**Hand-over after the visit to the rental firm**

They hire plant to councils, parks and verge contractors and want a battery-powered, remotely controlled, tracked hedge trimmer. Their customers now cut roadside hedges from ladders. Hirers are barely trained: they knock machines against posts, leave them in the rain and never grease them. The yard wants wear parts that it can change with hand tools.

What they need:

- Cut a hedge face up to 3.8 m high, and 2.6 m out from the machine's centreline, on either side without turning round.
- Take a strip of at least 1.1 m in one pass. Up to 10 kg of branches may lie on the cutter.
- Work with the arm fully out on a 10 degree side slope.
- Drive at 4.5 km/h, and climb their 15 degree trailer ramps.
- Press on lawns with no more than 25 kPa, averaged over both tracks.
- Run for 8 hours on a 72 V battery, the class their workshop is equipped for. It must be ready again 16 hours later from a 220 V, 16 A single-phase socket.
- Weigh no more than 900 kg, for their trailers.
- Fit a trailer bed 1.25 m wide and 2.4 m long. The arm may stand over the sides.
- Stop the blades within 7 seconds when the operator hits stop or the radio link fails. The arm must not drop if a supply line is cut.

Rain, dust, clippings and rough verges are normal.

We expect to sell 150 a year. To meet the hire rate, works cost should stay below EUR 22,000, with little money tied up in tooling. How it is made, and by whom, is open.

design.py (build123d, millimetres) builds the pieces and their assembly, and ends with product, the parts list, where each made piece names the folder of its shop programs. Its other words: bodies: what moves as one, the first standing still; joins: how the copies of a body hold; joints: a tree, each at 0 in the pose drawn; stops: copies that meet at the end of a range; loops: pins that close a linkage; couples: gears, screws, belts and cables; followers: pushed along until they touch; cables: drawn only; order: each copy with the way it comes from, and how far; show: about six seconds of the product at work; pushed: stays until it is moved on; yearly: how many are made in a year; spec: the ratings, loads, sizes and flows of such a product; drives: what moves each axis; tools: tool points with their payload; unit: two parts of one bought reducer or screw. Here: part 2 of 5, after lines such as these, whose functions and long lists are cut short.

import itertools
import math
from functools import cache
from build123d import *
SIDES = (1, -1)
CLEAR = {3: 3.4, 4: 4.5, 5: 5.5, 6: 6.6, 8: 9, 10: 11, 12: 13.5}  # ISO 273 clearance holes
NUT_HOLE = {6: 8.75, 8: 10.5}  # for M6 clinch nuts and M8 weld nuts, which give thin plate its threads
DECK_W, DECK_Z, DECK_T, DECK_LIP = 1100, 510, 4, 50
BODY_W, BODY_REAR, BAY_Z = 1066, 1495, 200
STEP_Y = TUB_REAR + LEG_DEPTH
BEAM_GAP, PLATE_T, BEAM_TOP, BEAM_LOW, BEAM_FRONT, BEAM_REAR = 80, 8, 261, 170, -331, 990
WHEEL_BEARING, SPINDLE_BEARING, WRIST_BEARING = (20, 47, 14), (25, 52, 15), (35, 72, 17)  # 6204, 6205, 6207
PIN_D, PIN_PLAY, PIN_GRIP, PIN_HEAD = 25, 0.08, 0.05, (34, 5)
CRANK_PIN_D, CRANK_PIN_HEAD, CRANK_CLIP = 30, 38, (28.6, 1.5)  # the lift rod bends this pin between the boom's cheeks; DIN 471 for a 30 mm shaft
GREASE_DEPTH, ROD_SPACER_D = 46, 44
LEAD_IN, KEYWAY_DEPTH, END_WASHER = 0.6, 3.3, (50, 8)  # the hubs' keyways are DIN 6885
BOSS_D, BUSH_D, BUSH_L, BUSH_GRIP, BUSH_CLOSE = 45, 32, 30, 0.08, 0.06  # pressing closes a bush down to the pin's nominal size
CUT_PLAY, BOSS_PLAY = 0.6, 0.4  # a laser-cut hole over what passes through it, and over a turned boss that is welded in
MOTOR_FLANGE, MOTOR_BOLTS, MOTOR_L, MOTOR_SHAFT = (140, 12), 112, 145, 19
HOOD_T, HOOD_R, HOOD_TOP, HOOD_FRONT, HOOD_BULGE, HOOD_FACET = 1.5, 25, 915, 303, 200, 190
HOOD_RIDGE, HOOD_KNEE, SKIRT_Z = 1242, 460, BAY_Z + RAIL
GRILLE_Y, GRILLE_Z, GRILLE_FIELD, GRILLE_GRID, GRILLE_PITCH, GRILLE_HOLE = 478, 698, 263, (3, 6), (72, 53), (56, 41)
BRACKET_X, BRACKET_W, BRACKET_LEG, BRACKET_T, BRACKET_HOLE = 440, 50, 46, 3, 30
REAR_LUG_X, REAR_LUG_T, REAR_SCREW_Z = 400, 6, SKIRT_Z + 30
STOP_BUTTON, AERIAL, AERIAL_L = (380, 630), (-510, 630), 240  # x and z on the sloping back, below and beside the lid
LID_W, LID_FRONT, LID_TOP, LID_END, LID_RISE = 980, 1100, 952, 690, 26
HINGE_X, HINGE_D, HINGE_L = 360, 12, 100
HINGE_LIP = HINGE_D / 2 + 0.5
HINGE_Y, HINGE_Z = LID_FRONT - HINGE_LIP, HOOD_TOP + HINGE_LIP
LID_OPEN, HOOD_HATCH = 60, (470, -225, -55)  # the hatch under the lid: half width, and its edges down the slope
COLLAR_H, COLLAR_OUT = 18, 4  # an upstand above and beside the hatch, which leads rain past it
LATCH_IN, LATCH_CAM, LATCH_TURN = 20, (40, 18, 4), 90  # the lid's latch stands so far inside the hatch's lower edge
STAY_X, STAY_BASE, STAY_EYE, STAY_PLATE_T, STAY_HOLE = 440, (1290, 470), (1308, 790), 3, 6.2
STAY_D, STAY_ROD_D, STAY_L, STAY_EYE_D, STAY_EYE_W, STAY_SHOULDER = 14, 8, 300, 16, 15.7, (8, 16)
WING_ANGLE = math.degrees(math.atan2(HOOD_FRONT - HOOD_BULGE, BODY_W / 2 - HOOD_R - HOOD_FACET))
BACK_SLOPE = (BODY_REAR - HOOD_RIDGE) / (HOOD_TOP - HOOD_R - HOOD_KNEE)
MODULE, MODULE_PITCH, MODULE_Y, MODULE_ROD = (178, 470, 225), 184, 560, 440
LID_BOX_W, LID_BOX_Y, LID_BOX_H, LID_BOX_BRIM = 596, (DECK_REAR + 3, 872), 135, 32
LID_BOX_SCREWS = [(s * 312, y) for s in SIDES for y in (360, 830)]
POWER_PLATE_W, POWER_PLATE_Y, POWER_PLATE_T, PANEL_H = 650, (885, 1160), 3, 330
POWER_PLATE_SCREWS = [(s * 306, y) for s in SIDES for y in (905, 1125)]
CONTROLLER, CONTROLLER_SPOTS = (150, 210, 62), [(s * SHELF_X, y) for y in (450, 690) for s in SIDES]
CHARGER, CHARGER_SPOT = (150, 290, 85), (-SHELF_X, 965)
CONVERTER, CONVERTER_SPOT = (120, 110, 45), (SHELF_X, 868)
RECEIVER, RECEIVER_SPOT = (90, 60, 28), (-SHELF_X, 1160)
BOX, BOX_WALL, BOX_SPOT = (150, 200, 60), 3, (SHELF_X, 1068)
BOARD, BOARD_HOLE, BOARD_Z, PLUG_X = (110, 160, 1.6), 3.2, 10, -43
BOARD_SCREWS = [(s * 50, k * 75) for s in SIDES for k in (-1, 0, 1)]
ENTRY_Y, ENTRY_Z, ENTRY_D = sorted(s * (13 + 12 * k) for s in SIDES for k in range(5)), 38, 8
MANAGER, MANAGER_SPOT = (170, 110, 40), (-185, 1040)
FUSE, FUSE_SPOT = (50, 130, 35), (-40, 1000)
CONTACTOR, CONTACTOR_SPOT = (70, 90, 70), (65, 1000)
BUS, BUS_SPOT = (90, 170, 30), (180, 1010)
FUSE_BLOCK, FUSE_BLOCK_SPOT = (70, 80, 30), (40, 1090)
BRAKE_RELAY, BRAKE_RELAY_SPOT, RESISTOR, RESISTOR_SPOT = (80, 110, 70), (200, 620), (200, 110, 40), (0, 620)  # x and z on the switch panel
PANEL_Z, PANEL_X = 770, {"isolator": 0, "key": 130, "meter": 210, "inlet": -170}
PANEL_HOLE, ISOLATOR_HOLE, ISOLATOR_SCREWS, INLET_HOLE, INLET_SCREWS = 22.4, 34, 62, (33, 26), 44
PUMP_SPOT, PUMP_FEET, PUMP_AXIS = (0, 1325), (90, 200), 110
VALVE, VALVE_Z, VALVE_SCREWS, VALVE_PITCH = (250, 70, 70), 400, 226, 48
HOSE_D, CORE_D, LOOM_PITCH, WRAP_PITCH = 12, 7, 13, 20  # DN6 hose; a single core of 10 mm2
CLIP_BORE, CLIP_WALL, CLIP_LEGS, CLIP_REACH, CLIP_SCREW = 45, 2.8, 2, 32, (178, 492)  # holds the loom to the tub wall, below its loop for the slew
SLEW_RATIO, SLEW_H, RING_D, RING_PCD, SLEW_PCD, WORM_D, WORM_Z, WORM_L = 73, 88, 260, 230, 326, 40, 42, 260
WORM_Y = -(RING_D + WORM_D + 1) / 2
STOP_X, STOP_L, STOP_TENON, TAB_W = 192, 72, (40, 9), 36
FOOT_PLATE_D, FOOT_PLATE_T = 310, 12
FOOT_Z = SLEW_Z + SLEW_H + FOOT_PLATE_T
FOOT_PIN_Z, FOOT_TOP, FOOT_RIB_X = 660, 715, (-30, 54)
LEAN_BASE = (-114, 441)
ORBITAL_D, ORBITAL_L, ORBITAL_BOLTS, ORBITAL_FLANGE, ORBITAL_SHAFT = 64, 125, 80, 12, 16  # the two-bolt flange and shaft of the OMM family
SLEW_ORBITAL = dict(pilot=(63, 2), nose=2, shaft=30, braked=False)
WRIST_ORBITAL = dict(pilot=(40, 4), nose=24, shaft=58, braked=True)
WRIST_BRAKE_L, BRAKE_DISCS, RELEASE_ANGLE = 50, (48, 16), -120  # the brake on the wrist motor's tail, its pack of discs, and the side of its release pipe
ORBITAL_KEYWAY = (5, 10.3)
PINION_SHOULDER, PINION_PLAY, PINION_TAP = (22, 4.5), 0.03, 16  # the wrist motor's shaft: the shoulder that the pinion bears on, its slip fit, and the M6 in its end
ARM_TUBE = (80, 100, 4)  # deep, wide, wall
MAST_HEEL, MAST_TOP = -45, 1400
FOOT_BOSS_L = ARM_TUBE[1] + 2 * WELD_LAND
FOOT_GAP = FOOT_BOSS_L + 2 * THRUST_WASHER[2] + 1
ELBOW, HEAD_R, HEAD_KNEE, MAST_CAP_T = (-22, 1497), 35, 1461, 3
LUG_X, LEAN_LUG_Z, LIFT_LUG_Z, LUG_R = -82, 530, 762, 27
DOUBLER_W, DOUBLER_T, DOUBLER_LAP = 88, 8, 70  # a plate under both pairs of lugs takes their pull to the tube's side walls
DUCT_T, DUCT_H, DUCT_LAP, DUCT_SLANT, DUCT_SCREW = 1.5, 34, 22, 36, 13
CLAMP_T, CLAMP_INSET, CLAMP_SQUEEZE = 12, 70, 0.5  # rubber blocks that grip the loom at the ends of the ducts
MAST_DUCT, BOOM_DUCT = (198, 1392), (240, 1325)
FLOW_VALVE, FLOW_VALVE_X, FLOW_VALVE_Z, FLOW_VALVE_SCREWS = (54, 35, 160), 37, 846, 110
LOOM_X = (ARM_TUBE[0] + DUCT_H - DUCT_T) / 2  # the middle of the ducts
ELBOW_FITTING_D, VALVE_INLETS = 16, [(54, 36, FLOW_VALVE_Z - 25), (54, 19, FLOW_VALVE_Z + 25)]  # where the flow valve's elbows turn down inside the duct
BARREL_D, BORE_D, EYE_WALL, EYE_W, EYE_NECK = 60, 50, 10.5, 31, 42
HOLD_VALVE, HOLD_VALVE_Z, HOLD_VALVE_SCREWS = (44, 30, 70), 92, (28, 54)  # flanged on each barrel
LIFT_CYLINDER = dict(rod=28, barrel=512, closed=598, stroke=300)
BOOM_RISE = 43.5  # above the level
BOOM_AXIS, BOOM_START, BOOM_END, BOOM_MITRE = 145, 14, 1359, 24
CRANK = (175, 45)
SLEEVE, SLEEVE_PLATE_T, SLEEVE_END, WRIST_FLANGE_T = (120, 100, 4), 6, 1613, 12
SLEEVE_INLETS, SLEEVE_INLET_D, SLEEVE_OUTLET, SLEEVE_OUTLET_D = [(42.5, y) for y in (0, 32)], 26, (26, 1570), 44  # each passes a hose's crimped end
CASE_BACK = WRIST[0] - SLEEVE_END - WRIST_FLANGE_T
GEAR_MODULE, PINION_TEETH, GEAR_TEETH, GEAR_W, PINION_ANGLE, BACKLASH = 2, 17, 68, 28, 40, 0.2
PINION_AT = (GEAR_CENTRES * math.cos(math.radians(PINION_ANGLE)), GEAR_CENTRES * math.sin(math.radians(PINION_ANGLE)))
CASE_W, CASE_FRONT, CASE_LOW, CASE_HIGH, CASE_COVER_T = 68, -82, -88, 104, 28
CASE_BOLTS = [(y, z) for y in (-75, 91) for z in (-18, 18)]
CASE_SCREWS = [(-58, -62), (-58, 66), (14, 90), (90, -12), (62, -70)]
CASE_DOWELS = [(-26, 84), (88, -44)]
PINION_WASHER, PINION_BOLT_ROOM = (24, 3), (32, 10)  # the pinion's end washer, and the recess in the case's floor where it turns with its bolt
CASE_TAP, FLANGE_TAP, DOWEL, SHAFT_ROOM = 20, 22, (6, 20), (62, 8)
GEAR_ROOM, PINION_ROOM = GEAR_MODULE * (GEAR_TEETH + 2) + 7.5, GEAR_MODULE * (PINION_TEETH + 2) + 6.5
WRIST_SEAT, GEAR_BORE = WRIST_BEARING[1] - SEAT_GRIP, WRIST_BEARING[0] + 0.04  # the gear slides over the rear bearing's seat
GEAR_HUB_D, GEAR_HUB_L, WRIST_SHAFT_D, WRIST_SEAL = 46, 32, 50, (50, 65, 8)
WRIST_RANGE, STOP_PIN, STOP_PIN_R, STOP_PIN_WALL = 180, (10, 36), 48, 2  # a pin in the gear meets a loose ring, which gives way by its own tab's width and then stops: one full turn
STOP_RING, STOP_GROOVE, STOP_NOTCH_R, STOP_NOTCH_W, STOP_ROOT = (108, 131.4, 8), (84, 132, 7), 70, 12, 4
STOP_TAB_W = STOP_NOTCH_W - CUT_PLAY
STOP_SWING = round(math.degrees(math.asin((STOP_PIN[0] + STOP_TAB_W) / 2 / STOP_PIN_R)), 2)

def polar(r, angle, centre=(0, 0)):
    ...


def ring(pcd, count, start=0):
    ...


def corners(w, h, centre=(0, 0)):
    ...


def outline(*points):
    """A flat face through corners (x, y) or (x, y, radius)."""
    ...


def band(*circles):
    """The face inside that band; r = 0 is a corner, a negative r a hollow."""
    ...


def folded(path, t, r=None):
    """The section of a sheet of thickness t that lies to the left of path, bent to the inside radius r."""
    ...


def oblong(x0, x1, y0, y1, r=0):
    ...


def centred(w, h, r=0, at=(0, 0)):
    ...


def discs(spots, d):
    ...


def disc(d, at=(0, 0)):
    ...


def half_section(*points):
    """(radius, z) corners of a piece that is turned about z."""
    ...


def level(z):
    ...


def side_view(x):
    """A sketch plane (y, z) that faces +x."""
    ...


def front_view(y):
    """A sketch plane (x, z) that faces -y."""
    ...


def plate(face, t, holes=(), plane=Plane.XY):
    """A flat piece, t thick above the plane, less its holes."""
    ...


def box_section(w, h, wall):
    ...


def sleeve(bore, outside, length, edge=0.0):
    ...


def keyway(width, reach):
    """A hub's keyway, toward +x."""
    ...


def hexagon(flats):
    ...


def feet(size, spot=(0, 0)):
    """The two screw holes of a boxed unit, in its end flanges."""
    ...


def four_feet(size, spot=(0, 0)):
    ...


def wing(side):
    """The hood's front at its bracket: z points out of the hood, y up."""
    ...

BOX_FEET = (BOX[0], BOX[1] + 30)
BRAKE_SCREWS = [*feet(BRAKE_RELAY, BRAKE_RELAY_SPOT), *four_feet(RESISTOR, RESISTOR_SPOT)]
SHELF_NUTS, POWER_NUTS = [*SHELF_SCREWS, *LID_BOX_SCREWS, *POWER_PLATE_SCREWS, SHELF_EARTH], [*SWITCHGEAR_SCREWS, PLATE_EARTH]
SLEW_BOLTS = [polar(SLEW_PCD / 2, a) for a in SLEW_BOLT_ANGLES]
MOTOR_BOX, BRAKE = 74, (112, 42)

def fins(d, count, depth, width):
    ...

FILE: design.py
def make_track_stator():
    """z = 0 is the flange's face."""
    with BuildPart() as motor:
        extrude(disc(128), -MOTOR_L)
        extrude(level(-22) * fins(128, 20, 6, 8), 32 - MOTOR_L, mode=Mode.SUBTRACT)
        extrude(centred(MOTOR_FLANGE[0], MOTOR_FLANGE[0], 12), -MOTOR_FLANGE[1])
        extrude(level(-40) * oblong(-MOTOR_BOX, -40, -25, 25, 4), -60)  # terminal box
        extrude(level(-18) * disc(71), 36 - MOTOR_L, mode=Mode.SUBTRACT)
        extrude(disc(MOTOR_SHAFT + 0.05), -MOTOR_L, mode=Mode.SUBTRACT)
        extrude(discs(corners(MOTOR_BOLTS, MOTOR_BOLTS), CLEAR[8]), -MOTOR_FLANGE[1], mode=Mode.SUBTRACT)
    return motor.part


def make_track_rotor():
    with BuildPart() as rotor:
        extrude(level(36) * disc(MOTOR_SHAFT - 0.02), -MOTOR_L - 66)
        extrude(level(-18.1) * disc(70), 36.2 - MOTOR_L)
        extrude(level(6) * keyway(5.98, 12), 28)
    return rotor.part


def make_track_brake():
    with BuildPart() as brake:
        extrude(level(-MOTOR_L) * disc(BRAKE[0]), -BRAKE[1])
        extrude(level(-MOTOR_L) * disc(MOTOR_SHAFT + 0.5), -33, mode=Mode.SUBTRACT)
    return brake.part


# ================================================================ Hood
def back_y(z, out=0):
    """Where the hood's sloping back, or a face so far outside it, passes that height."""
    return BODY_REAR - (z - HOOD_KNEE) * BACK_SLOPE + out * math.hypot(1, BACK_SLOPE)


def make_hood_shell():
    x, flat, eave = BODY_W / 2, BODY_W / 2 - HOOD_R, HOOD_TOP - HOOD_R
    side = outline((HOOD_FRONT, eave), (HOOD_FRONT, DECK_Z), (STEP_Y + 2, DECK_Z), (STEP_Y + 2, SKIRT_Z), (BODY_REAR, SKIRT_Z), (BODY_REAR, HOOD_KNEE), (HOOD_RIDGE, eave))
    with BuildPart() as hood:
        extrude(front_view(HOOD_RIDGE) * folded([(x, eave - 5), (x, HOOD_TOP), (-x, HOOD_TOP), (-x, eave - 5)], HOOD_T, HOOD_R - HOOD_T), HOOD_RIDGE - HOOD_FRONT)
        extrude(level(HOOD_TOP) * outline((-flat, HOOD_FRONT), (-HOOD_FACET, HOOD_BULGE), (HOOD_FACET, HOOD_BULGE), (flat, HOOD_FRONT)), -HOOD_T)
        for s in SIDES:
            extrude(side_view(s * (x - HOOD_T / 2)) * side, HOOD_T / 2, both=True)
        with BuildSketch(Plane.YZ):
            with Locations(*[(GRILLE_Y + k * GRILLE_FIELD, GRILLE_Z) for k in range(3)]), GridLocations(*GRILLE_PITCH, *GRILLE_GRID):
                RectangleRounded(*GRILLE_HOLE, 2)
        extrude(amount=x, both=True, mode=Mode.SUBTRACT)
    return hood.part


def shoulder_cut(side, x, top, rise):
    """What a panel loses at its upper corner, under the hood's rounded edge."""
    return outline((side * (x + 1), top - rise), (side * x, top - rise), (side * (x - 0.13 * HOOD_R), top - 0.5 * rise), (side * (x - 0.5 * HOOD_R), top - 0.13 * rise), (side * (x - HOOD_R), top), (side * (x - HOOD_R), top + 1), (side * (x + 1), top + 1))


def make_hood_front():
    x, top = BODY_W / 2 - HOOD_T, HOOD_TOP - HOOD_T - DECK_Z
    y, tip = HOOD_BULGE + (x - HOOD_FACET) * math.tan(math.radians(WING_ANGLE)), (x - BRACKET_X) / math.cos(math.radians(WING_ANGLE))
    with BuildPart() as front:
        extrude(level(DECK_Z) * folded([(-x, y), (-HOOD_FACET, HOOD_BULGE), (HOOD_FACET, HOOD_BULGE), (x, y)], HOOD_T), top)
        for s in SIDES:
            extrude(Plane(wing(s)) * shoulder_cut(s, tip, top, HOOD_R), -HOOD_T, mode=Mode.SUBTRACT)
            extrude(Plane(wing(s)) * disc(CLEAR[8], (0, BRACKET_HOLE)), -HOOD_T, mode=Mode.SUBTRACT)
    return front.part


def on_slope(x, z):
    """A place on the hood's sloping back: z points out of it, y up the slope."""
    return Plane((x, back_y(z), z), (-1, 0, 0), (0, 1, BACK_SLOPE))


SLOPE = on_slope(0, HOOD_TOP - HOOD_T)
LATCH_Y = HOOD_HATCH[1] + LATCH_IN


def make_hood_back():
    x, top = BODY_W / 2 - HOOD_T, HOOD_TOP - HOOD_T
    with BuildPart() as back:
        extrude(side_view(0) * folded([(BODY_REAR, SKIRT_Z), (BODY_REAR, HOOD_KNEE), (back_y(top), top)], HOOD_T), x, both=True)
        for cut in (*[shoulder_cut(s, x, 0, 1.2 * HOOD_R) for s in SIDES], oblong(-HOOD_HATCH[0], *HOOD_HATCH, 20)):
            extrude(SLOPE * cut, -HOOD_T, mode=Mode.SUBTRACT)
        for spot in (STOP_BUTTON, AERIAL):
            extrude(on_slope(*spot) * disc(PANEL_HOLE), -HOOD_T, mode=Mode.SUBTRACT)
        extrude(front_view(BODY_REAR) * discs([(s * REAR_LUG_X, REAR_SCREW_Z) for s in SIDES], CLEAR[8]), HOOD_T, mode=Mode.SUBTRACT)
    return back.part


def make_hatch_collar():  # seam welded on its outside
    x, low, high = HOOD_HATCH[0] + COLLAR_OUT, HOOD_HATCH[1] - 20, HOOD_HATCH[2] + COLLAR_OUT
    return plate(folded([(-x, low), (-x, high), (x, high), (x, low)], HOOD_T), COLLAR_H)


def make_hood_bracket():
    with BuildPart() as bracket:
        extrude(side_view(0) * folded([(0, BRACKET_LEG), (0, 0), (BRACKET_LEG, 0)], BRACKET_T), BRACKET_W / 2, both=True)
        extrude(disc(CLEAR[8], (0, BRACKET_HOLE)), BRACKET_T, mode=Mode.SUBTRACT)
        extrude(front_view(BRACKET_T) * disc(CLEAR[8], (0, BRACKET_HOLE)), BRACKET_T, mode=Mode.SUBTRACT)
    return bracket.part


LID_PATH = [(back_y(LID_END, LID_RISE), LID_END), (back_y(LID_TOP, LID_RISE), LID_TOP), (LID_FRONT, LID_TOP), (LID_FRONT, HOOD_TOP + 2)]


def make_lid():
    with BuildPart() as lid:
        extrude(side_view(0) * folded(LID_PATH, HOOD_T), LID_W / 2, both=True)
        extrude(SLOPE.offset(LID_RISE) * disc(PANEL_HOLE, (0, LATCH_Y)), -HOOD_T, mode=Mode.SUBTRACT)
    return lid.part


LATCH_GRIP, LATCH_SQUARE = LID_RISE + HOOD_T, 8  # from the lid's face to the inside of the hood


def make_latch_housing():  # z = 0 is the lid's face
    with BuildPart() as housing:
        revolve(half_section((7, -18), (11, -18), (11, 0), (14, 0), (14, 3), (12, 5), (7, 5)), Axis.Z)
    return housing.part


def make_latch_handle():  # a T, to turn the cam and to lift the lid by
    with BuildPart() as handle:
        revolve(half_section((0, -LATCH_GRIP), (6.95, -LATCH_GRIP), (6.95, -21), (9, -21), (9, -18.1), (6.95, -18.1), (6.95, 5.1), (9, 5.1), (7, 30), (0, 30)), Axis.Z)
        extrude(side_view(0) * centred(14, 14, 5, (0, 35)), 40, both=True)
        extrude(level(-LATCH_GRIP) * centred(LATCH_SQUARE, LATCH_SQUARE), -LATCH_CAM[2])
    return handle.part


def make_latch_cam():  # it reaches behind the hatch's lower edge; its screw is left out
    reach, w, t = LATCH_CAM
    return plate(oblong(-w / 2, w / 2, -reach, w / 2, 6), t, [centred(LATCH_SQUARE, LATCH_SQUARE)], level(-LATCH_GRIP - t))


def make_lid_cheek():
    """It stands clear of the hood's top, and rests on the sloping back."""
    foot = polar(LID_RISE, 180 + math.degrees(math.atan(BACK_SLOPE)), LID_PATH[0])
    edge = outline(LID_PATH[0], (*LID_PATH[1], 3), (*LID_PATH[2], 3), (LID_FRONT, HOOD_TOP + 18), (HOOD_RIDGE + 4, HOOD_TOP + 12, 3), (HOOD_RIDGE + 4, HOOD_TOP - HOOD_R - 4 / BACK_SLOPE), foot)
    return plate(edge, HOOD_T, plane=side_view(-HOOD_T / 2))


def make_stay_rib():  # it also stiffens the hood's knee
    top, inside = HOOD_KNEE + 100, BODY_REAR - HOOD_T
    knee = HOOD_KNEE - HOOD_T * math.tan(math.atan(BACK_SLOPE) / 2)
    edge = band((*STAY_BASE, 14), (inside, HOOD_KNEE - 50, 0), (inside, knee - 4, 0), (back_y(knee + 4, -HOOD_T), knee + 4, 0), (back_y(top, -HOOD_T), top, 0))
    return plate(edge, STAY_PLATE_T, [disc(STAY_HOLE, STAY_BASE)], side_view(0))


def make_stay_lug():
    edge = band((*STAY_EYE, 12), *[(back_y(z, LID_RISE - HOOD_T), z, 0) for z in (STAY_EYE[1] - 20, STAY_EYE[1] + 30)])
    return plate(edge, STAY_PLATE_T, [disc(STAY_HOLE, STAY_EYE)], side_view(0))


def stay_length(angle):
    """From pin to pin, with the lid so far open."""
    hinge = Vector(HINGE_Y, HINGE_Z)
    return (hinge + (Vector(STAY_EYE) - hinge).rotate(Axis.Z, angle) - Vector(STAY_BASE)).length


STAY_STROKE = (-3, stay_length(LID_OPEN) - stay_length(0))
STAY_BRAKE = (STAY_L - 6 - STAY_STROKE[1] - 12, 12)  # where the rod's friction piston stands with the lid shut, and its length


def stay_eye(way):
    with BuildPart() as eye:
        extrude(side_view(0) * disc(STAY_EYE_D), STAY_EYE_W / 2, both=True)
        extrude(centred(STAY_ROD_D + 1, STAY_ROD_D + 1), way * 13)
        extrude(side_view(0) * disc(STAY_SHOULDER[0] + 0.1), STAY_EYE_W / 2, both=True, mode=Mode.SUBTRACT)
    return eye.part


def make_stay_tube():  # along z from its pin
    r, neck, floor = STAY_D / 2, STAY_ROD_D / 2 + 0.05, STAY_BRAKE[0] + STAY_STROKE[0]
    with BuildPart() as tube:
        revolve(half_section((0, 12), (r - 4, 12), (r, 20), (r, STAY_L), (neck, STAY_L), (neck, STAY_L - 6), (r - 1, STAY_L - 6), (r - 1, floor), (0, floor)), Axis.Z)
        add(stay_eye(1))
    return tube.part


def make_stay_rod():  # down z from its pin
    r, tail = STAY_D / 2 - 1, STAY_BRAKE[0] - stay_length(0)
    with BuildPart() as rod:
        revolve(half_section((0, tail), (r, tail), (r, tail + STAY_BRAKE[1]), (STAY_ROD_D / 2, tail + STAY_BRAKE[1]), (STAY_ROD_D / 2, -12), (0, -12)), Axis.Z)
        add(stay_eye(-1))
    return rod.part


def make_hinge_pin_half():
    with BuildPart() as half:
        revolve(half_section((0, -HINGE_L / 2), (3, -HINGE_L / 2), (HINGE_D / 2, 4 - HINGE_L / 2), (HINGE_D / 2, 0), (3.45, 0), (3.45, 18), (0, 18)), Axis.Z)
        extrude(level(-1) * oblong(3, HINGE_LIP, -6, 6), 5 - HINGE_L / 2)
    return half.part


def make_hinge_socket_half():
    with BuildPart() as half:
        revolve(half_section((3.5, 0.1), (HINGE_D / 2, 0.1), (HINGE_D / 2, HINGE_L / 2 - 4), (3, HINGE_L / 2), (0, HINGE_L / 2), (0, 19), (3.5, 19)), Axis.Z)
        extrude(level(2) * oblong(4, HINGE_LIP, -2.5, 2.5), HINGE_L / 2 - 6)
    return half.part


TERMINAL_X, TERMINAL_Z, TERMINAL_L = 50, MODULE[2] - 45, 18


def make_battery_module():
    """Eight prismatic cells between two end plates, with a folding handle on each. The rear plate has two touch-safe sockets, keyed by pole, into which
    the leads' plugs latch by hand: plus, on its square flange, is toward +x."""
    w, length, h = MODULE
    with BuildPart() as module:
        for s in SIDES:
            extrude(centred(w, 30, 3, (0, s * MODULE_ROD / 2)), h)
        extrude(level(3) * centred(w - 6, length - 40), h - 14)
        with Locations((0, 0, 0.95 * h)), GridLocations(0, (length - 60) / 8, 1, 7):
            Box(w, 2, 8, mode=Mode.SUBTRACT)
        extrude(front_view(length / 2) * discs([(s * TERMINAL_X, TERMINAL_Z) for s in SIDES], 24), -TERMINAL_L)
        extrude(front_view(length / 2) * centred(34, 34, 3, (TERMINAL_X, TERMINAL_Z)), -4)
        for s in SIDES:
            root = s * (MODULE_ROD / 2 - 14)
            extrude(level(h - 9) * outline((-65, root), (-65, root - s * 70, 16), (65, root - s * 70, 16), (65, root), (55, root), (55, root - s * 56, 6), (-55, root - s * 56, 6), (-55, root)), 8)
        extrude(discs([(0, s * MODULE_ROD / 2) for s in SIDES], CLEAR[10]), h, mode=Mode.SUBTRACT)
    return module.part


TIE_ROD_L = 480


def make_tie_rod():
    with BuildPart() as rod:
        extrude(disc(10), -TIE_ROD_L)
    return rod.part


def make_battery_cover():
    x, top, (front, rear) = LID_BOX_W / 2, DECK_Z + LID_BOX_H, LID_BOX_Y
    section = [(x + LID_BOX_BRIM, DECK_Z + HOOD_T), (x, DECK_Z + HOOD_T), (x, top), (-x, top), (-x, DECK_Z + HOOD_T), (-x - LID_BOX_BRIM, DECK_Z + HOOD_T)]
    with BuildPart() as cover:
        extrude(front_view(rear) * folded(section, HOOD_T), rear - front)
        extrude(level(DECK_Z) * discs(LID_BOX_SCREWS, CLEAR[6]), HOOD_T, mode=Mode.SUBTRACT)
    return cover.part


PANEL_Y, POWER_Z = POWER_PLATE_Y[1], DECK_Z + POWER_PLATE_T
DROP_HOLES, DROP_D = [(s * 262, 935) for s in SIDES], 50


def make_power_plate():
    """Its upright is the switch panel under the lid."""
    spot = {name: (x, PANEL_Z) for name, x in PANEL_X.items()}
    pair = lambda name, span: [(PANEL_X[name] + s * span / 2, PANEL_Z) for s in SIDES]
    with BuildPart() as part:
        extrude(side_view(0) * folded([(POWER_PLATE_Y[0], DECK_Z), (PANEL_Y, DECK_Z), (PANEL_Y, DECK_Z + PANEL_H)], POWER_PLATE_T), POWER_PLATE_W / 2, both=True)
        for hole in (discs(POWER_PLATE_SCREWS, CLEAR[6]), discs(POWER_NUTS, NUT_HOLE[6]), discs(DROP_HOLES, DROP_D)):
            extrude(level(DECK_Z) * hole, POWER_PLATE_T, mode=Mode.SUBTRACT)
        for hole in (discs([spot["key"], spot["meter"]], PANEL_HOLE), disc(ISOLATOR_HOLE, spot["isolator"]), centred(*INLET_HOLE, 2, spot["inlet"]), discs(pair("isolator", ISOLATOR_SCREWS) + pair("inlet", INLET_SCREWS), CLEAR[4]),
                     discs(BRAKE_SCREWS, NUT_HOLE[6])):
            extrude(front_view(PANEL_Y) * hole, POWER_PLATE_T, mode=Mode.SUBTRACT)
    return part.part


def make_earth_lug():
    with BuildPart() as lug:
        extrude(band((0, 0, 6), (14, 0, 2.5)), 1)
        extrude(side_view(9) * disc(5, (0, 2.5)), 10)
        extrude(disc(CLEAR[6]), 1, mode=Mode.SUBTRACT)
    return lug.part


def make_toothed_washer():  # DIN 6798 A for M6
    return sleeve(6.4, 11, 0.7)


UNIT_FLANGE, STUD_H = 4, 10


def boxed_unit(size, holes, studs=(), ribs=0):
    """A bought unit on a base flange; its terminals stand on top, each under an insulating cap."""
    w, length, h = size
    with BuildPart() as unit:
        extrude(centred(w, length, 4), UNIT_FLANGE)
        extrude(centred(w, length - 30, 4), h)
        if ribs:
            with Locations(*[(s * w / 2, 0, h / 2 + 2) for s in SIDES]), Locations(*[(0, 0, (k - (ribs - 1) / 2) * 10) for k in range(ribs)]):
                Box(16, length - 30, 5, mode=Mode.SUBTRACT)
        if studs:
            extrude(level(h) * discs(studs, 14), STUD_H)
        extrude(discs(holes, CLEAR[6]), UNIT_FLANGE, mode=Mode.SUBTRACT)
    return unit.part


STUDS = {"controller": [(0, 70), (0, 35), (0, -20), (25, -65), (-25, -55)],  # plus, minus, phases, CAN, Hall sensors
         "charger": [(0, 100), (0, -40), (0, -80), (45, -110)], "converter": [(-35, 20), (-35, -20), (35, 0)], "receiver": [(25, 0), (-25, 0)], "manager": [(-55, -15), (55, -15), (0, 15)],
         "fuse": [(0, -32), (0, 32)], "fuse block": [(x, y) for x in (-18, 18) for y in (14, -14)], "contactor": [(-8, 16), (-8, -16), (24, 0)], "bus": [(x, y) for x in (-24, 24) for y in (-54, -32, -10, 12, 34, 56)],
         "brake relay": [(22, 16), (-22, 16), (0, -22)], "resistor": [(75, 16)]}  # phases in, phases out, coil; phases


def make_motor_controller():
    return boxed_unit(CONTROLLER, four_feet(CONTROLLER), STUDS["controller"], 4)


def make_charger():
    return boxed_unit(CHARGER, four_feet(CHARGER), STUDS["charger"], 6)


def make_converter():
    return boxed_unit(CONVERTER, feet(CONVERTER), STUDS["converter"], 3)


def make_receiver():
    return boxed_unit(RECEIVER, feet(RECEIVER), STUDS["receiver"])


def make_battery_manager():
    return boxed_unit(MANAGER, feet(MANAGER), STUDS["manager"], 2)


def make_main_fuse():
    return boxed_unit(FUSE, feet(FUSE), STUDS["fuse"])


def make_fuse_block():
    return boxed_unit(FUSE_BLOCK, feet(FUSE_BLOCK), STUDS["fuse block"])


def make_contactor():
    return boxed_unit(CONTACTOR, feet(CONTACTOR), STUDS["contactor"])


def make_brake_relay():
    """When its coil drops, its three contacts close and put the cutter motor's phases on the resistor."""
    return boxed_unit(BRAKE_RELAY, feet(BRAKE_RELAY), STUDS["brake relay"])


def make_brake_resistor():
    return boxed_unit(RESISTOR, four_feet(RESISTOR), STUDS["resistor"], 2)


def make_bus_block():
    return boxed_unit(BUS, feet(BUS), STUDS["bus"])


BOX_LID_T, BOX_LID_SCREWS = 5, corners(BOX[0] - 14, BOX[1] - 14)


def make_control_box():
    w, length, h = BOX
    with BuildPart() as box:
        extrude(centred(w, length, 7), h)
        extrude(centred(40, BOX_FEET[1], 5), UNIT_FLANGE)
        extrude(level(BOX_WALL) * centred(w - 2 * BOX_WALL, length - 2 * BOX_WALL, 4), h, mode=Mode.SUBTRACT)
        extrude(discs(BOX_LID_SCREWS, 12), h)
        extrude(discs(BOARD_SCREWS, 7), BOARD_Z)
        extrude(level(h) * discs(BOX_LID_SCREWS, 4), -14, mode=Mode.SUBTRACT)
        extrude(level(BOARD_Z) * discs(BOARD_SCREWS, 3), -7, mode=Mode.SUBTRACT)
        extrude(discs(feet(BOX_FEET), CLEAR[6]), UNIT_FLANGE, mode=Mode.SUBTRACT)
        extrude(side_view(-w / 2) * discs([(y, ENTRY_Z) for y in ENTRY_Y], ENTRY_D), BOX_WALL, mode=Mode.SUBTRACT)  # cable entries; their membranes, which seal round each cable, are left out
    return box.part


def make_control_box_lid():
    return plate(centred(*BOX[:2], 7), BOX_LID_T, [discs(BOX_LID_SCREWS, CLEAR[4])])


def make_control_board():  # plugs of unlike pin-out have unlike housings, and both CAN plugs have a TVS array
    return plate(centred(*BOARD[:2]), BOARD[2], [discs(BOARD_SCREWS, BOARD_HOLE)])


def panel_device(*front):
    """A device for a 22 mm hole; the panel's face is z = 0."""
    with BuildPart() as device:
        revolve(half_section((0, -48), (10, -48), (10, -16), (11, -16), (11, 0), (14.5, 0), *front), Axis.Z)
    return device.part


def make_stop_button():
    return panel_device((14.5, 10), (11, 12), (11, 20), (20, 22), (20, 30, 3), (0, 34))


def make_aerial():
    """Its whip stands upright on the sloping back."""
    with BuildPart() as aerial:
        add(panel_device((14.5, 6), (10, 10), (10, 30, 4), (0, 30)))
        extrude(Plane((0, 0, 20), (1, 0, 0), (0, 1, BACK_SLOPE)) * disc(9), AERIAL_L)
    return aerial.part


def make_key_switch():
    with BuildPart() as switch:
        add(panel_device((14.5, 10), (11, 14), (0, 14)))
        extrude(level(14) * centred(20, 3), 22)
    return switch.part


def make_voltmeter():
    return panel_device((14.5, 12), (0, 12))


def make_panel_nut():
    return sleeve(22, 30, 7)


def make_isolator():
    with BuildPart() as switch:
        extrude(centred(ISOLATOR_SCREWS + 16, 50, 10), 4)
        extrude(disc(ISOLATOR_HOLE - 1), -45)
        extrude(disc(42), 22)
        extrude(level(22) * centred(12, 56, 5), 14)
        extrude(discs([(s * ISOLATOR_SCREWS / 2, 0) for s in SIDES], CLEAR[4]), 4, mode=Mode.SUBTRACT)
    return switch.part


INLET_DEEP = 44


def make_charging_inlet():
    with BuildPart() as inlet:
        extrude(centred(INLET_SCREWS + 12, 34, 4), 4)
        extrude(centred(INLET_HOLE[0] - 0.6, INLET_HOLE[1] - 0.6, 2), -INLET_DEEP)
        extrude(centred(34, 30, 4), 10)
        extrude(level(7) * centred(14, 8, 2, (0, 17)), 3)  # the cap's tab
        extrude(discs([(s * INLET_SCREWS / 2, 0) for s in SIDES], CLEAR[4]), 4, mode=Mode.SUBTRACT)
    return inlet.part


PUMP_FOOT_T, MANIFOLD = 8, (120, 130, 175)


def make_pump_unit():
    """Motor, gear pump manifold with relief valve and filter, and tank."""
    with BuildPart() as unit:
        extrude(centred(MANIFOLD[0], PUMP_FEET[1] + 30, 8), PUMP_FOOT_T)
        extrude(centred(*MANIFOLD[:2]), MANIFOLD[2])
        extrude(side_view(0) * disc(128, (0, PUMP_AXIS)), -300)
        extrude(side_view(MANIFOLD[0] / 2) * disc(120, (0, PUMP_AXIS)), 20)
        extrude(side_view(MANIFOLD[0] / 2 + 20) * centred(170, 180, 30, (0, PUMP_AXIS)), 360)
        extrude(level(PUMP_AXIS) * disc(44, (380, 0)), 115)  # filler and breather
        extrude(level(PUMP_AXIS) * centred(60, 50, 4, (-220, 0)), 88)  # terminal box
        extrude(discs(corners(*PUMP_FEET), CLEAR[8]), PUMP_FOOT_T, mode=Mode.SUBTRACT)
    return unit.part


SECTION_X = [(k - 1.5) * VALVE_PITCH for k in range(4)]  # lean, slew, wrist, lift
PORT_X, PORT_OUT, COIL_D, COIL_L = [x + s * VALVE_PITCH / 4 for x in SECTION_X for s in (-1, 1)], 10, 38, 56


@cache
def grommet(hole, t):
    """For a panel from z = 0 to t."""
    r = hole / 2
    with BuildPart() as part:
        revolve(half_section((r - 4, -2.2), (r + 4, -2.2, 1), (r + 4, 0), (r, 0), (r, t), (r + 4, t), (r + 4, t + 2.2, 1), (r - 4, t + 2.2)), Axis.Z)
    return part.part


def make_loom_clip():
    r = CLIP_BORE / 2 + CLIP_WALL
    with BuildPart() as clip:
        for face in (disc(2 * r, (-CLIP_REACH, r)), oblong(-CLIP_REACH, 8, 0, CLIP_LEGS)):
            extrude(Plane.XZ * face, 7.5, both=True)
        extrude(Plane.XZ * disc(CLIP_BORE, (-CLIP_REACH, r)), 7.5, both=True, mode=Mode.SUBTRACT)
        extrude(disc(CLEAR[6]), CLIP_LEGS, mode=Mode.SUBTRACT)
    return clip.part


def make_valve_block():
    """Four sections with two coils each; z = 0 is its back, the work ports face +z."""
    w, deep, h = VALVE
    with BuildPart() as block:
        extrude(centred(w, h), deep)
        extrude(front_view(0) * discs([(x, deep / 2) for x in SECTION_X], COIL_D), h / 2 + COIL_L, both=True)
        extrude(level(deep) * Sketch([centred(17, 24, 4, (x, 0)) for x in PORT_X]), 2 * PORT_OUT)  # elbow fittings
        extrude(discs([(s * VALVE_SCREWS / 2, 0) for s in SIDES], CLEAR[8]), deep, mode=Mode.SUBTRACT)
    return block.part


# ================================================================ Slew and foot
SLEW_FLANGE_T, WORM_PLANE = 16, Plane((0, WORM_Y, WORM_Z), (0, 1, 0), (1, 0, 0))
ORBITAL_EARS = [(0, s * ORBITAL_BOLTS / 2) for s in SIDES]
WORM_EARS = [(y, x) for x, y in ORBITAL_EARS]
ORBITAL_PORTS, ORBITAL_PORT_X = (-45, -70), ORBITAL_D / 2 + 6


def make_slew_housing():
    with BuildPart() as housing:
        extrude(disc(SLEW_PCD + 32), SLEW_FLANGE_T)
        extrude(disc(RING_D + 32), SLEW_H - 14)
        extrude(WORM_PLANE * disc(78), WORM_L / 2, both=True)
        extrude(WORM_PLANE.offset(WORM_L / 2) * centred(ORBITAL_BOLTS + 22, 70, 10), -18)
        extrude(level(20) * disc(RING_D + 0.1), SLEW_H, mode=Mode.SUBTRACT)
        extrude(disc(140), 20, mode=Mode.SUBTRACT)
        extrude(WORM_PLANE.offset(WORM_L / 2) * disc(WORM_D + 0.1), 14 - WORM_L, mode=Mode.SUBTRACT)
        extrude(WORM_PLANE * centred(10, 24, 0, (WORM_D / 2, 0)), 30, both=True, mode=Mode.SUBTRACT)  # where worm and ring mesh
        extrude(WORM_PLANE.offset(WORM_L / 2) * disc(SLEW_ORBITAL["pilot"][0]), -3, mode=Mode.SUBTRACT)
        extrude(WORM_PLANE.offset(WORM_L / 2) * discs(WORM_EARS, 8), -18, mode=Mode.SUBTRACT)
        extrude(discs(SLEW_BOLTS, CLEAR[12]), SLEW_FLANGE_T, mode=Mode.SUBTRACT)
    return housing.part


def make_slew_ring():
    with BuildPart() as part:
        extrude(level(20.05) * disc(RING_D), SLEW_H - 20.05)
        extrude(disc(150), SLEW_H, mode=Mode.SUBTRACT)
        extrude(level(SLEW_H) * discs(ring(RING_PCD, 8), 12), -26, mode=Mode.SUBTRACT)
    return part.part


def make_slew_worm():  # z = 0 is the motor's face
    with BuildPart() as worm:
        extrude(level(5) * disc(WORM_D), WORM_L - 19.1)
        for cut in (disc(ORBITAL_SHAFT + 0.05), keyway(*ORBITAL_KEYWAY)):
            extrude(cut, SLEW_ORBITAL["shaft"] + 2, mode=Mode.SUBTRACT)
    return worm.part


RELEASE_Z, RELEASE_R = (sum(ORBITAL_PORTS) / 2, -ORBITAL_L - WRIST_BRAKE_L / 2), ORBITAL_D / 2 + 7  # the shuttle valve and the brake's port; the pipe between them
DISCS_Z = -ORBITAL_L - 8

def release_boss(z):
    with BuildPart() as boss:
        extrude(Plane((*polar(ORBITAL_D / 2 - 4, RELEASE_ANGLE), z), (0, 0, 1), (*polar(1, RELEASE_ANGLE), 0)) * hexagon(14), 18)
    return boss.part


def orbital_motor(pilot, nose, shaft, braked):
    """z = 0 is the face of its two-bolt flange; the ports are on its side, toward +x. With a brake, it has a shuttle valve between its ports, and its shaft runs through."""
    r, tail = ORBITAL_D / 2, 0.5 if braked else 3
    with BuildPart() as motor:
        revolve(half_section((0, -ORBITAL_L), (r - tail, -ORBITAL_L), (r, tail - ORBITAL_L), (r, -40), (r - 3, -36), (r - 3, 0), (0, 0)), Axis.Z)
        extrude(band((r - 20, 0, 20), (0, ORBITAL_BOLTS / 2, 10), (20 - r, 0, 20), (0, -ORBITAL_BOLTS / 2, 10)), -ORBITAL_FLANGE)
        extrude(disc(pilot[0] - 0.04), pilot[1])
        extrude(disc(30), nose)
        extrude(side_view(0) * discs([(0, z) for z in ORBITAL_PORTS], 20), ORBITAL_PORT_X)
        if braked:
            add(release_boss(RELEASE_Z[0]))
        extrude(level(-ORBITAL_L) * disc(12), 8, mode=Mode.SUBTRACT)  # recess over the plugged drain port
        extrude(level(nose) * disc(ORBITAL_SHAFT + 0.08), -nose - (ORBITAL_L if braked else 80), mode=Mode.SUBTRACT)
        extrude(level(-80) * disc(41), -32, mode=Mode.SUBTRACT)
        extrude(discs(ORBITAL_EARS, CLEAR[8]), -ORBITAL_FLANGE, mode=Mode.SUBTRACT)
    return motor.part


def make_wrist_brake():
    """Springs press its wet discs together; oil from whichever port of the motor is fed lifts them."""
    r, end = ORBITAL_D / 2, -ORBITAL_L - WRIST_BRAKE_L
    with BuildPart() as brake:
        revolve(half_section((0, end), (r - 3, end), (r, end + 3), (r, -ORBITAL_L - 0.5), (r - 0.5, -ORBITAL_L), (0, -ORBITAL_L)), Axis.Z)
        add(release_boss(RELEASE_Z[1]))
        extrude(level(end) * disc(12), 8, mode=Mode.SUBTRACT)
        extrude(level(DISCS_Z) * disc(ORBITAL_SHAFT + 0.08), -ORBITAL_L - DISCS_Z, mode=Mode.SUBTRACT)
        extrude(level(DISCS_Z) * disc(BRAKE_DISCS[0] + 1), -BRAKE_DISCS[1] - 0.2, mode=Mode.SUBTRACT)
    return brake.part


def make_drain_cap():
    with BuildPart() as cap:
        revolve(half_section((0, -7), (6, -7), (6, 0), (14, 0), (14, 7, 2), (0, 7)), Axis.Z)
    return cap.part


def orbital_shaft(pilot, nose, shaft, braked):  # with its 5 x 5 key
    with BuildPart() as part:
        extrude(level(PINION_SEAT if braked else shaft) * disc(ORBITAL_SHAFT + 0.03), DISCS_Z - 1 - PINION_SEAT if braked else -shaft - 90)
        extrude(level(-80.1) * disc(40), -31.8)
        extrude(level(shaft - 2) * keyway(4.98, 10), -22)
        if braked:
            extrude(level(DISCS_Z - 0.1) * disc(BRAKE_DISCS[0]), -BRAKE_DISCS[1])
            extrude(level(PINION_SEAT) * disc(PINION_SHOULDER[0]), -PINION_SHOULDER[1])
            extrude(level(PINION_SEAT) * disc(ORBITAL_SHAFT - PINION_PLAY), shaft - PINION_SEAT)
            chamfer(rims(part, shaft, ORBITAL_SHAFT - PINION_PLAY), LEAD_IN)
            extrude(level(shaft) * disc(6), -PINION_TAP, mode=Mode.SUBTRACT)
    return part.part


def make_foot_plate():  # its tab meets the slew stops
    with BuildPart() as part:
        with BuildSketch():
            Circle(FOOT_PLATE_D / 2)
            add(oblong(0, STOP_X + 14, -TAB_W / 2, TAB_W / 2, 4))
            with PolarLocations(RING_PCD / 2, 8):
                Circle(CLEAR[12] / 2, mode=Mode.SUBTRACT)
        extrude(amount=FOOT_PLATE_T)
    return part.part


def make_foot_cheek():
    edge = outline((-78, FOOT_Z), (134, FOOT_Z), (84, FOOT_TOP, 8), (-36, FOOT_TOP, 16))
    return plate(edge, PLATE_T, [disc(PIN_D, (0, FOOT_PIN_Z))], front_view(PLATE_T / 2))


def make_foot_rib():
    return plate(outline((0, 0), (48, 0), (48, 14), (8, 228), (0, 228)), PLATE_T, plane=side_view(-PLATE_T / 2))


def make_foot_web():
    return plate(centred(FOOT_GAP, 180, 0, (0, 90)), PLATE_T, plane=side_view(-PLATE_T / 2))


def make_foot_lug():
    h = LEAN_BASE[1] - FOOT_Z
    return plate(band((-30, -h, 0), (44, -h, 0), (0, 0, LUG_R)), PLATE_T, [disc(PIN_D)], front_view(PLATE_T / 2))


# ================================================================ Mast
ARM_DEEP, ARM_WIDE = ARM_TUBE[0] / 2, ARM_TUBE[1] / 2
HEAD_PLATE_Y = ARM_WIDE - 1.5 - PLATE_T / 2


def duct_screws(span):
    return [span[0] + 16, (span[0] + span[1]) / 2 - 150, span[1] - 16]


FLOW_SCREW_Z = [FLOW_VALVE_Z + s * FLOW_VALVE_SCREWS / 2 for s in SIDES]
DUCT_SCREW_X = ARM_DEEP - DUCT_SCREW


def make_mast_tube():
    with BuildPart() as mast:
        extrude(level(MAST_HEEL) * box_section(*ARM_TUBE), MAST_TOP - MAST_HEEL)
        extrude(Plane.XZ * disc(BOSS_D + 0.2), ARM_WIDE, both=True, mode=Mode.SUBTRACT)
        extrude(Plane.XZ * discs([(DUCT_SCREW_X, z) for z in duct_screws(MAST_DUCT)], 4), ARM_WIDE, both=True, mode=Mode.SUBTRACT)
        extrude(Plane.XZ * discs([(DUCT_SCREW_X, z) for z in FLOW_SCREW_Z], 4), -ARM_WIDE, mode=Mode.SUBTRACT)
    return mast.part


MAST_CROWN = [(ARM_DEEP, MAST_TOP), (ARM_DEEP, HEAD_KNEE), (0, ELBOW[1] + HEAD_R), (ELBOW[0] - HEAD_R, ELBOW[1] + HEAD_R)]


def make_mast_head_plate():
    edge = outline(*MAST_CROWN[:3], (*MAST_CROWN[3], HEAD_R), (ELBOW[0] - HEAD_R, ELBOW[1] - 20, 30), (-ARM_DEEP, ELBOW[1] - 56, 30), (-ARM_DEEP, MAST_TOP))
    return plate(edge, PLATE_T, [disc(BOSS_D + BOSS_PLAY, ELBOW)], front_view(PLATE_T / 2))


def make_mast_cap():
    with BuildPart() as cap:
        extrude(Plane.XZ * folded([*MAST_CROWN[:3], (ELBOW[0] - 8, ELBOW[1] + HEAD_R)], MAST_CAP_T), HEAD_PLATE_Y - PLATE_T / 2, both=True)
    return cap.part


ELBOW_BOSS_L = ARM_TUBE[1] - 1.6


def make_elbow_boss():  # welded from inside, between the head plates, before their cap goes on
    return sleeve(BUSH_D, BOSS_D, ELBOW_BOSS_L, 0.5)


def make_foot_boss():
    return sleeve(BUSH_D, BOSS_D, FOOT_BOSS_L, 0.5)


def make_lug_doubler():  # welded all round; its long seams lie on the tube's corners
    return plate(oblong(-DOUBLER_W / 2, DOUBLER_W / 2, LEAN_LUG_Z - DOUBLER_LAP, LIFT_LUG_Z + DOUBLER_LAP, 20), DOUBLER_T, plane=side_view(-ARM_DEEP - DOUBLER_T))


def make_mast_lug():
    """Its long side trails away from the cylinder."""
    x = -ARM_DEEP - DOUBLER_T - LUG_X
    return plate(band((x, -34, 0), (x, 54, 0), (0, 0, LUG_R)), PLATE_T, [disc(PIN_D)], front_view(PLATE_T / 2))


def duct(span, notches=()):
    """A channel along z over the tube's +x face, open at both ends."""
    y, root, back = ARM_WIDE + DUCT_T, ARM_DEEP - DUCT_LAP, ARM_DEEP + DUCT_H
    with BuildPart() as part:
        extrude(level(span[0]) * folded([(root, -y), (back, -y), (back, y), (root, y)], DUCT_T), span[1] - span[0])
        for end, way in zip(span, SIDES):
            slant = outline((ARM_DEEP - 4, end), (back - 8, end + way * DUCT_SLANT), (back + 1, end + way * DUCT_SLANT), (back + 1, end))
            extrude(Plane.XZ * slant, y, both=True, mode=Mode.SUBTRACT)
        extrude(Plane.XZ * discs([(DUCT_SCREW_X, z) for z in duct_screws(span)], CLEAR[4]), y, both=True, mode=Mode.SUBTRACT)
        for notch in notches:
            extrude(Plane.XZ * notch, -y, mode=Mode.SUBTRACT)
    return part.part


def make_mast_duct():  # an open notch passes the flow valve, so that the duct goes on over hoses that are already made up
    return duct(MAST_DUCT, [centred(FLOW_VALVE[0] + 2, FLOW_VALVE[2] + 2, 3, (FLOW_VALVE_X, FLOW_VALVE_Z))])


def make_loom_clamp():  # glued into the duct; it grips two rows, each of a hose and two of the cutter's leads
    y, back, reach = ARM_WIDE, ARM_DEEP + DUCT_H - DUCT_T, (LOOM_PITCH + HOSE_D - CLAMP_SQUEEZE) / 2
    near, far = (CLAMP_SQUEEZE - HOSE_D) / 2 - 2 * CORE_D, (HOSE_D - CLAMP_SQUEEZE) / 2
    return plate(outline((ARM_DEEP, -y), (back, -y, 2), (back, y, 2), (ARM_DEEP, y), (ARM_DEEP, far), (LOOM_X + reach, far, 5), (LOOM_X + reach, near, 5), (ARM_DEEP, near)), CLAMP_T)


def make_flow_valve():
    """It sets the boom's speed, up and down; the loom's hoses end on its elbows, and two short ones go on to the lift cylinder."""
    w, deep, h = FLOW_VALVE
    with BuildPart() as valve:
        extrude(front_view(ARM_WIDE) * centred(w, h, 3, (FLOW_VALVE_X, FLOW_VALVE_Z)), -deep)
        for x, y, z in VALVE_INLETS:
            extrude(front_view(ARM_WIDE) * disc(ELBOW_FITTING_D, (x, z)), ARM_WIDE - y + ELBOW_FITTING_D / 2)
        extrude(front_view(ARM_WIDE) * discs([(DUCT_SCREW_X, z) for z in FLOW_SCREW_Z], CLEAR[4]), -deep, mode=Mode.SUBTRACT)
    return valve.part


def cylinder_eye(way, pin_d=PIN_D):
    with BuildPart() as eye:
        extrude(Plane.XZ * disc(pin_d + 2 * EYE_WALL), EYE_W / 2, both=True)
        extrude(centred(EYE_W - 1, EYE_W - 1), way * EYE_NECK)
        extrude(Plane.XZ * disc(pin_d), EYE_W / 2, both=True, mode=Mode.SUBTRACT)
    return eye.part


GLAND_L, PISTON_L, PAD_Y, PAD_TAP, PIPE_D = 30, 30, BARREL_D / 2 + 14, 13, 10
PAD = Plane((0, PAD_Y, HOLD_VALVE_Z), (1, 0, 0), (0, 1, 0))  # its y runs toward the barrel's eye
PAD_SCREWS, HOLD_PORTS, HOLD_PORT_OUT = corners(*HOLD_VALVE_SCREWS), [(s * 11, 0) for s in SIDES], HOLD_VALVE[1] + 15
EYE_NIPPLE = Plane((-CRANK_PIN_D / 2 - EYE_WALL, 0, 0), (0, 1, 0), (-1, 0, 0))


def cylinder_barrel(rod, barrel, closed, stroke):
    """Along z from its pin. The pad toward +y takes the holding valve: a drilling leads from it to the piston's side, and a welded steel pipe to the rod's."""
    r, top = BARREL_D / 2, barrel - 2 * GLAND_L
    with BuildPart() as part:
        extrude(PAD * centred(HOLD_VALVE[0], HOLD_VALVE[2], 3), r / 2 - PAD_Y)
        extrude(front_view(PAD_Y) * disc(22, (0, top - 12)), PAD_Y - BORE_D / 2 - 1)
        extrude(level(HOLD_VALVE_Z) * disc(PIPE_D, (0, (r + PAD_Y) / 2)), top - 12 - HOLD_VALVE_Z)
        revolve(half_section((0, EYE_NECK), (r - 3, EYE_NECK), (r, EYE_NECK + 3), (r, barrel - GLAND_L), (0, barrel - GLAND_L)), Axis.Z)
        add(cylinder_eye(1))
        extrude(level(barrel) * disc(BORE_D), top - stroke - PISTON_L - barrel, mode=Mode.SUBTRACT)
        extrude(PAD * discs(PAD_SCREWS, 6), -PAD_TAP, mode=Mode.SUBTRACT)
    return part.part


def make_holding_valve():
    """Two counterbalance cartridges shut both sides of the piston unless the other side is fed, so that a burst hose drops nothing. z = 0 is its O-ring face."""
    w, deep, h = HOLD_VALVE
    with BuildPart() as valve:
        extrude(centred(w, h, 3), deep)
        extrude(discs(HOLD_PORTS, ELBOW_FITTING_D), HOLD_PORT_OUT + ELBOW_FITTING_D / 2)
        for x, _ in HOLD_PORTS:
            extrude(front_view(h / 2) * Pos(x, deep / 2) * hexagon(17), -22)
        extrude(discs(PAD_SCREWS, CLEAR[6]), deep, mode=Mode.SUBTRACT)
    return valve.part


def cylinder_gland(rod, barrel, closed, stroke):
    with BuildPart() as gland:
        revolve(half_section((rod / 2 + 0.03, barrel - 2 * GLAND_L), (BORE_D / 2, barrel - 2 * GLAND_L), (BORE_D / 2, barrel - GLAND_L), (BARREL_D / 2, barrel - GLAND_L), (BARREL_D / 2, barrel - 2), (BARREL_D / 2 - 2, barrel), (rod / 2 + 0.03, barrel)), Axis.Z)
    return gland.part


def cylinder_rod(rod, barrel, closed, stroke, pin_d=PIN_D):
    """Down z from its pin."""
    tail = barrel - 2 * GLAND_L - stroke - PISTON_L - closed
    with BuildPart() as part:
        revolve(half_section((0, tail), (BORE_D / 2 - 0.05, tail), (BORE_D / 2 - 0.05, tail + PISTON_L), (rod / 2, tail + PISTON_L), (rod / 2, 1 - EYE_NECK), (0, 1 - EYE_NECK)), Axis.Z)
        add(cylinder_eye(-1, pin_d))
    return part.part


def make_lift_rod():
    with BuildPart() as part:
        add(cylinder_rod(**LIFT_CYLINDER, pin_d=CRANK_PIN_D))
        extrude(EYE_NIPPLE * disc(6), -EYE_WALL - 1, mode=Mode.SUBTRACT)
    return part.part


def make_rod_spacer():
    return sleeve(CRANK_PIN_D + 0.5, ROD_SPACER_D, ARM_WIDE - EYE_W / 2 - 0.5, 0.5)


# ================================================================ Boom: z along it, x square to it toward its back
BOOM_BACK = BOOM_AXIS + ARM_DEEP
MITRE = math.tan(math.radians(BOOM_MITRE))
BOOM_CAP_T, BOOM_CAP_LOW = 4, 74


def mitre_z(x):
    return BOOM_START + (x - BOOM_AXIS) * MITRE


def make_boom_tube():
    """z = 0 is level with the elbow pin."""
    with BuildPart() as boom:
        extrude(level(-20) * box_section(*ARM_TUBE), BOOM_END + 20)
        split(bisect_by=Plane((0, 0, BOOM_START), z_dir=(-MITRE, 0, 1)))
        extrude(Plane.XZ * discs([(DUCT_SCREW_X, z) for z in duct_screws(BOOM_DUCT)], 4), ARM_WIDE, both=True, mode=Mode.SUBTRACT)
    return boom.part


def make_boom_cheek():
    along, out = CRANK
    edge = band((0, 0, HEAD_R), (BOOM_CAP_LOW - 4, mitre_z(BOOM_CAP_LOW) - 6, 0), (BOOM_BACK, mitre_z(BOOM_BACK) - 4.4, 0), (BOOM_BACK, 228, 0), (BOOM_AXIS - ARM_DEEP, 222, 0), (out, along, 31), (-62, 112, -80))
    return plate(edge, PLATE_T, [disc(PIN_D), disc(CRANK_PIN_D, (out, along))], front_view(PLATE_T / 2))


def make_boom_cap():
    length = (BOOM_BACK - BOOM_CAP_LOW) * math.hypot(1, MITRE)
    return plate(oblong(-length, -2, -ARM_WIDE, ARM_WIDE), BOOM_CAP_T, plane=level(-BOOM_CAP_T))


def make_boom_duct():
    return duct(BOOM_DUCT)


def make_sleeve_plate():
    return plate(centred(SLEEVE[0] + 4, SLEEVE[1] + 4, 6), SLEEVE_PLATE_T, [discs(SLEEVE_INLETS, SLEEVE_INLET_D)])


def make_hose_bush():
    r = SLEEVE_INLET_D / 2
    with BuildPart() as bush:
        revolve(half_section((r - 1, -1.5), (r + 1.5, -1.5), (r + 1.5, 0), (r + 0.02, 0), (r + 0.02, SLEEVE_PLATE_T + 1), (r - 1, SLEEVE_PLATE_T + 1)), Axis.Z)
    return bush.part


def make_sleeve():
    with BuildPart() as part:
        extrude(level(BOOM_END + SLEEVE_PLATE_T) * box_section(*SLEEVE), SLEEVE_END - BOOM_END - SLEEVE_PLATE_T)
        extrude(Plane.XZ * disc(SLEEVE_OUTLET_D, SLEEVE_OUTLET), SLEEVE[1], mode=Mode.SUBTRACT)  # for the wrist's hoses
    return part.part


def make_wrist_flange():
    return plate(oblong(CASE_LOW, CASE_HIGH, -SLEEVE[1] / 2 - 6, SLEEVE[1] / 2 + 6, 8), WRIST_FLANGE_T, [discs(CASE_BOLTS, CLEAR[10]), disc(40)])


# ================================================================ Wrist
CASE_FACE = CASE_W / 2
COVER_FACE = CASE_FACE + CASE_COVER_T
REAR_BEARING_Z = CASE_FACE - GEAR_HUB_L - WRIST_BEARING[2]
SHOULDER_Z = CASE_FACE + WRIST_BEARING[2]
GEAR_Z = CASE_FACE - (GEAR_HUB_L + GEAR_W) / 2
MOTOR_SEAT = WRIST_ORBITAL["pilot"][0]
MOTOR_EARS = [polar(ORBITAL_BOLTS / 2, PINION_ANGLE + s * 90, PINION_AT) for s in SIDES]
WRIST_KEY, WRIST_CLIP = (10, 8, 28), (33, 1.5)


def case_outline():
    return outline((CASE_BACK, CASE_LOW, 4), (CASE_BACK, CASE_HIGH, 4), (CASE_FRONT, CASE_HIGH, 50), (CASE_FRONT, CASE_LOW, 36))


def rims(part, z, *diameters):
    return [e for e in part.edges().filter_by(GeomType.CIRCLE) if e.is_closed and abs(e.arc_center.Z - z) < 0.01 and any(abs(2 * e.radius - d) < 0.01 for d in diameters)]


def roots(sketch, diameter, angle=0):
    """The two corners where a tab or notch at that angle meets a circle."""
    return sorted((v for v in sketch.vertices() if abs(2 * math.hypot(v.X, v.Y) - diameter) < 0.01), key=lambda v: math.dist((v.X, v.Y), polar(diameter / 2, angle)))[:2]


CASE_FLOOR = CASE_FACE - GEAR_HUB_L - 1
STOP_Z, STOP_ANGLE = CASE_FLOOR - STOP_GROOVE[2], BOOM_RISE + 180  # the ring's tab faces away from the gear's pin as drawn
NOTCH_ANGLES = [STOP_ANGLE + s * (STOP_SWING - math.degrees(CUT_PLAY / 2 / STOP_NOTCH_R)) for s in (-1, 1)]


def make_gearcase():
    floor = CASE_FLOOR
    with BuildPart() as case:
        extrude(case_outline(), CASE_FACE, both=True)
        for room in (disc(GEAR_ROOM), disc(PINION_ROOM, PINION_AT)):
            extrude(level(floor) * room, CASE_W, mode=Mode.SUBTRACT)
        extrude(level(floor) * disc(PINION_BOLT_ROOM[0], PINION_AT), -PINION_BOLT_ROOM[1], mode=Mode.SUBTRACT)
        extrude(level(REAR_BEARING_Z) * disc(WRIST_SEAT), CASE_W, mode=Mode.SUBTRACT)
        extrude(level(REAR_BEARING_Z) * disc(SHAFT_ROOM[0]), -SHAFT_ROOM[1], mode=Mode.SUBTRACT)
        with BuildSketch(level(STOP_Z)) as groove:  # the stop ring's groove, and the notch that ends its swing
            Circle(STOP_GROOVE[1] / 2)
            Circle(STOP_GROOVE[0] / 2, mode=Mode.SUBTRACT)
            SlotArc(Edge.make_circle(STOP_NOTCH_R, start_angle=NOTCH_ANGLES[0], end_angle=NOTCH_ANGLES[1]), STOP_NOTCH_W)
            fillet(roots(groove, STOP_GROOVE[1], STOP_ANGLE), STOP_ROOT)
        extrude(amount=CASE_W, mode=Mode.SUBTRACT)
        chamfer(rims(case, floor, WRIST_SEAT), LEAD_IN)
        for spots, d, depth, core, deeper, plane in ((CASE_SCREWS, 8, CASE_TAP, 6.8, 4, level(CASE_FACE)), (CASE_DOWELS, DOWEL[0], DOWEL[1] / 2, DOWEL[0] - 0.2, 2, level(CASE_FACE)), (CASE_BOLTS, 10, FLANGE_TAP, 8.5, 6, side_view(CASE_BACK))):
            extrude(plane * discs(spots, d), -depth, mode=Mode.SUBTRACT)
            extrude(plane * discs(spots, core), -depth - deeper, mode=Mode.SUBTRACT)  # drilled deeper than tapped or reamed
    return case.part


def make_stop_ring():  # it lies in the grease under the gear; toward +x, a tab reaches inward to the pin, and a round lug outward into the notch
    bore, outside, t = STOP_RING
    with BuildPart() as part:
        with BuildSketch() as blank:
            Circle(outside / 2)
            Circle(bore / 2, mode=Mode.SUBTRACT)
            add(oblong(STOP_GROOVE[0] / 2 + 1, (bore + outside) / 4, -STOP_TAB_W / 2, STOP_TAB_W / 2, 1))
            with Locations((STOP_NOTCH_R, 0)):
                Circle(STOP_TAB_W / 2)
            fillet(roots(blank, bore) + roots(blank, outside), STOP_ROOT)
        extrude(amount=t)
    return part.part


def make_stop_pin():  # ISO 8752, with its slot in the line of the load
    d, length = STOP_PIN
    with BuildPart() as part:
        add(sleeve(d - 2 * STOP_PIN_WALL, d, length, 0.5))
        extrude(Rot(0, 0, -45) * oblong(0, d, -0.6, 0.6), length, mode=Mode.SUBTRACT)
    return part.part
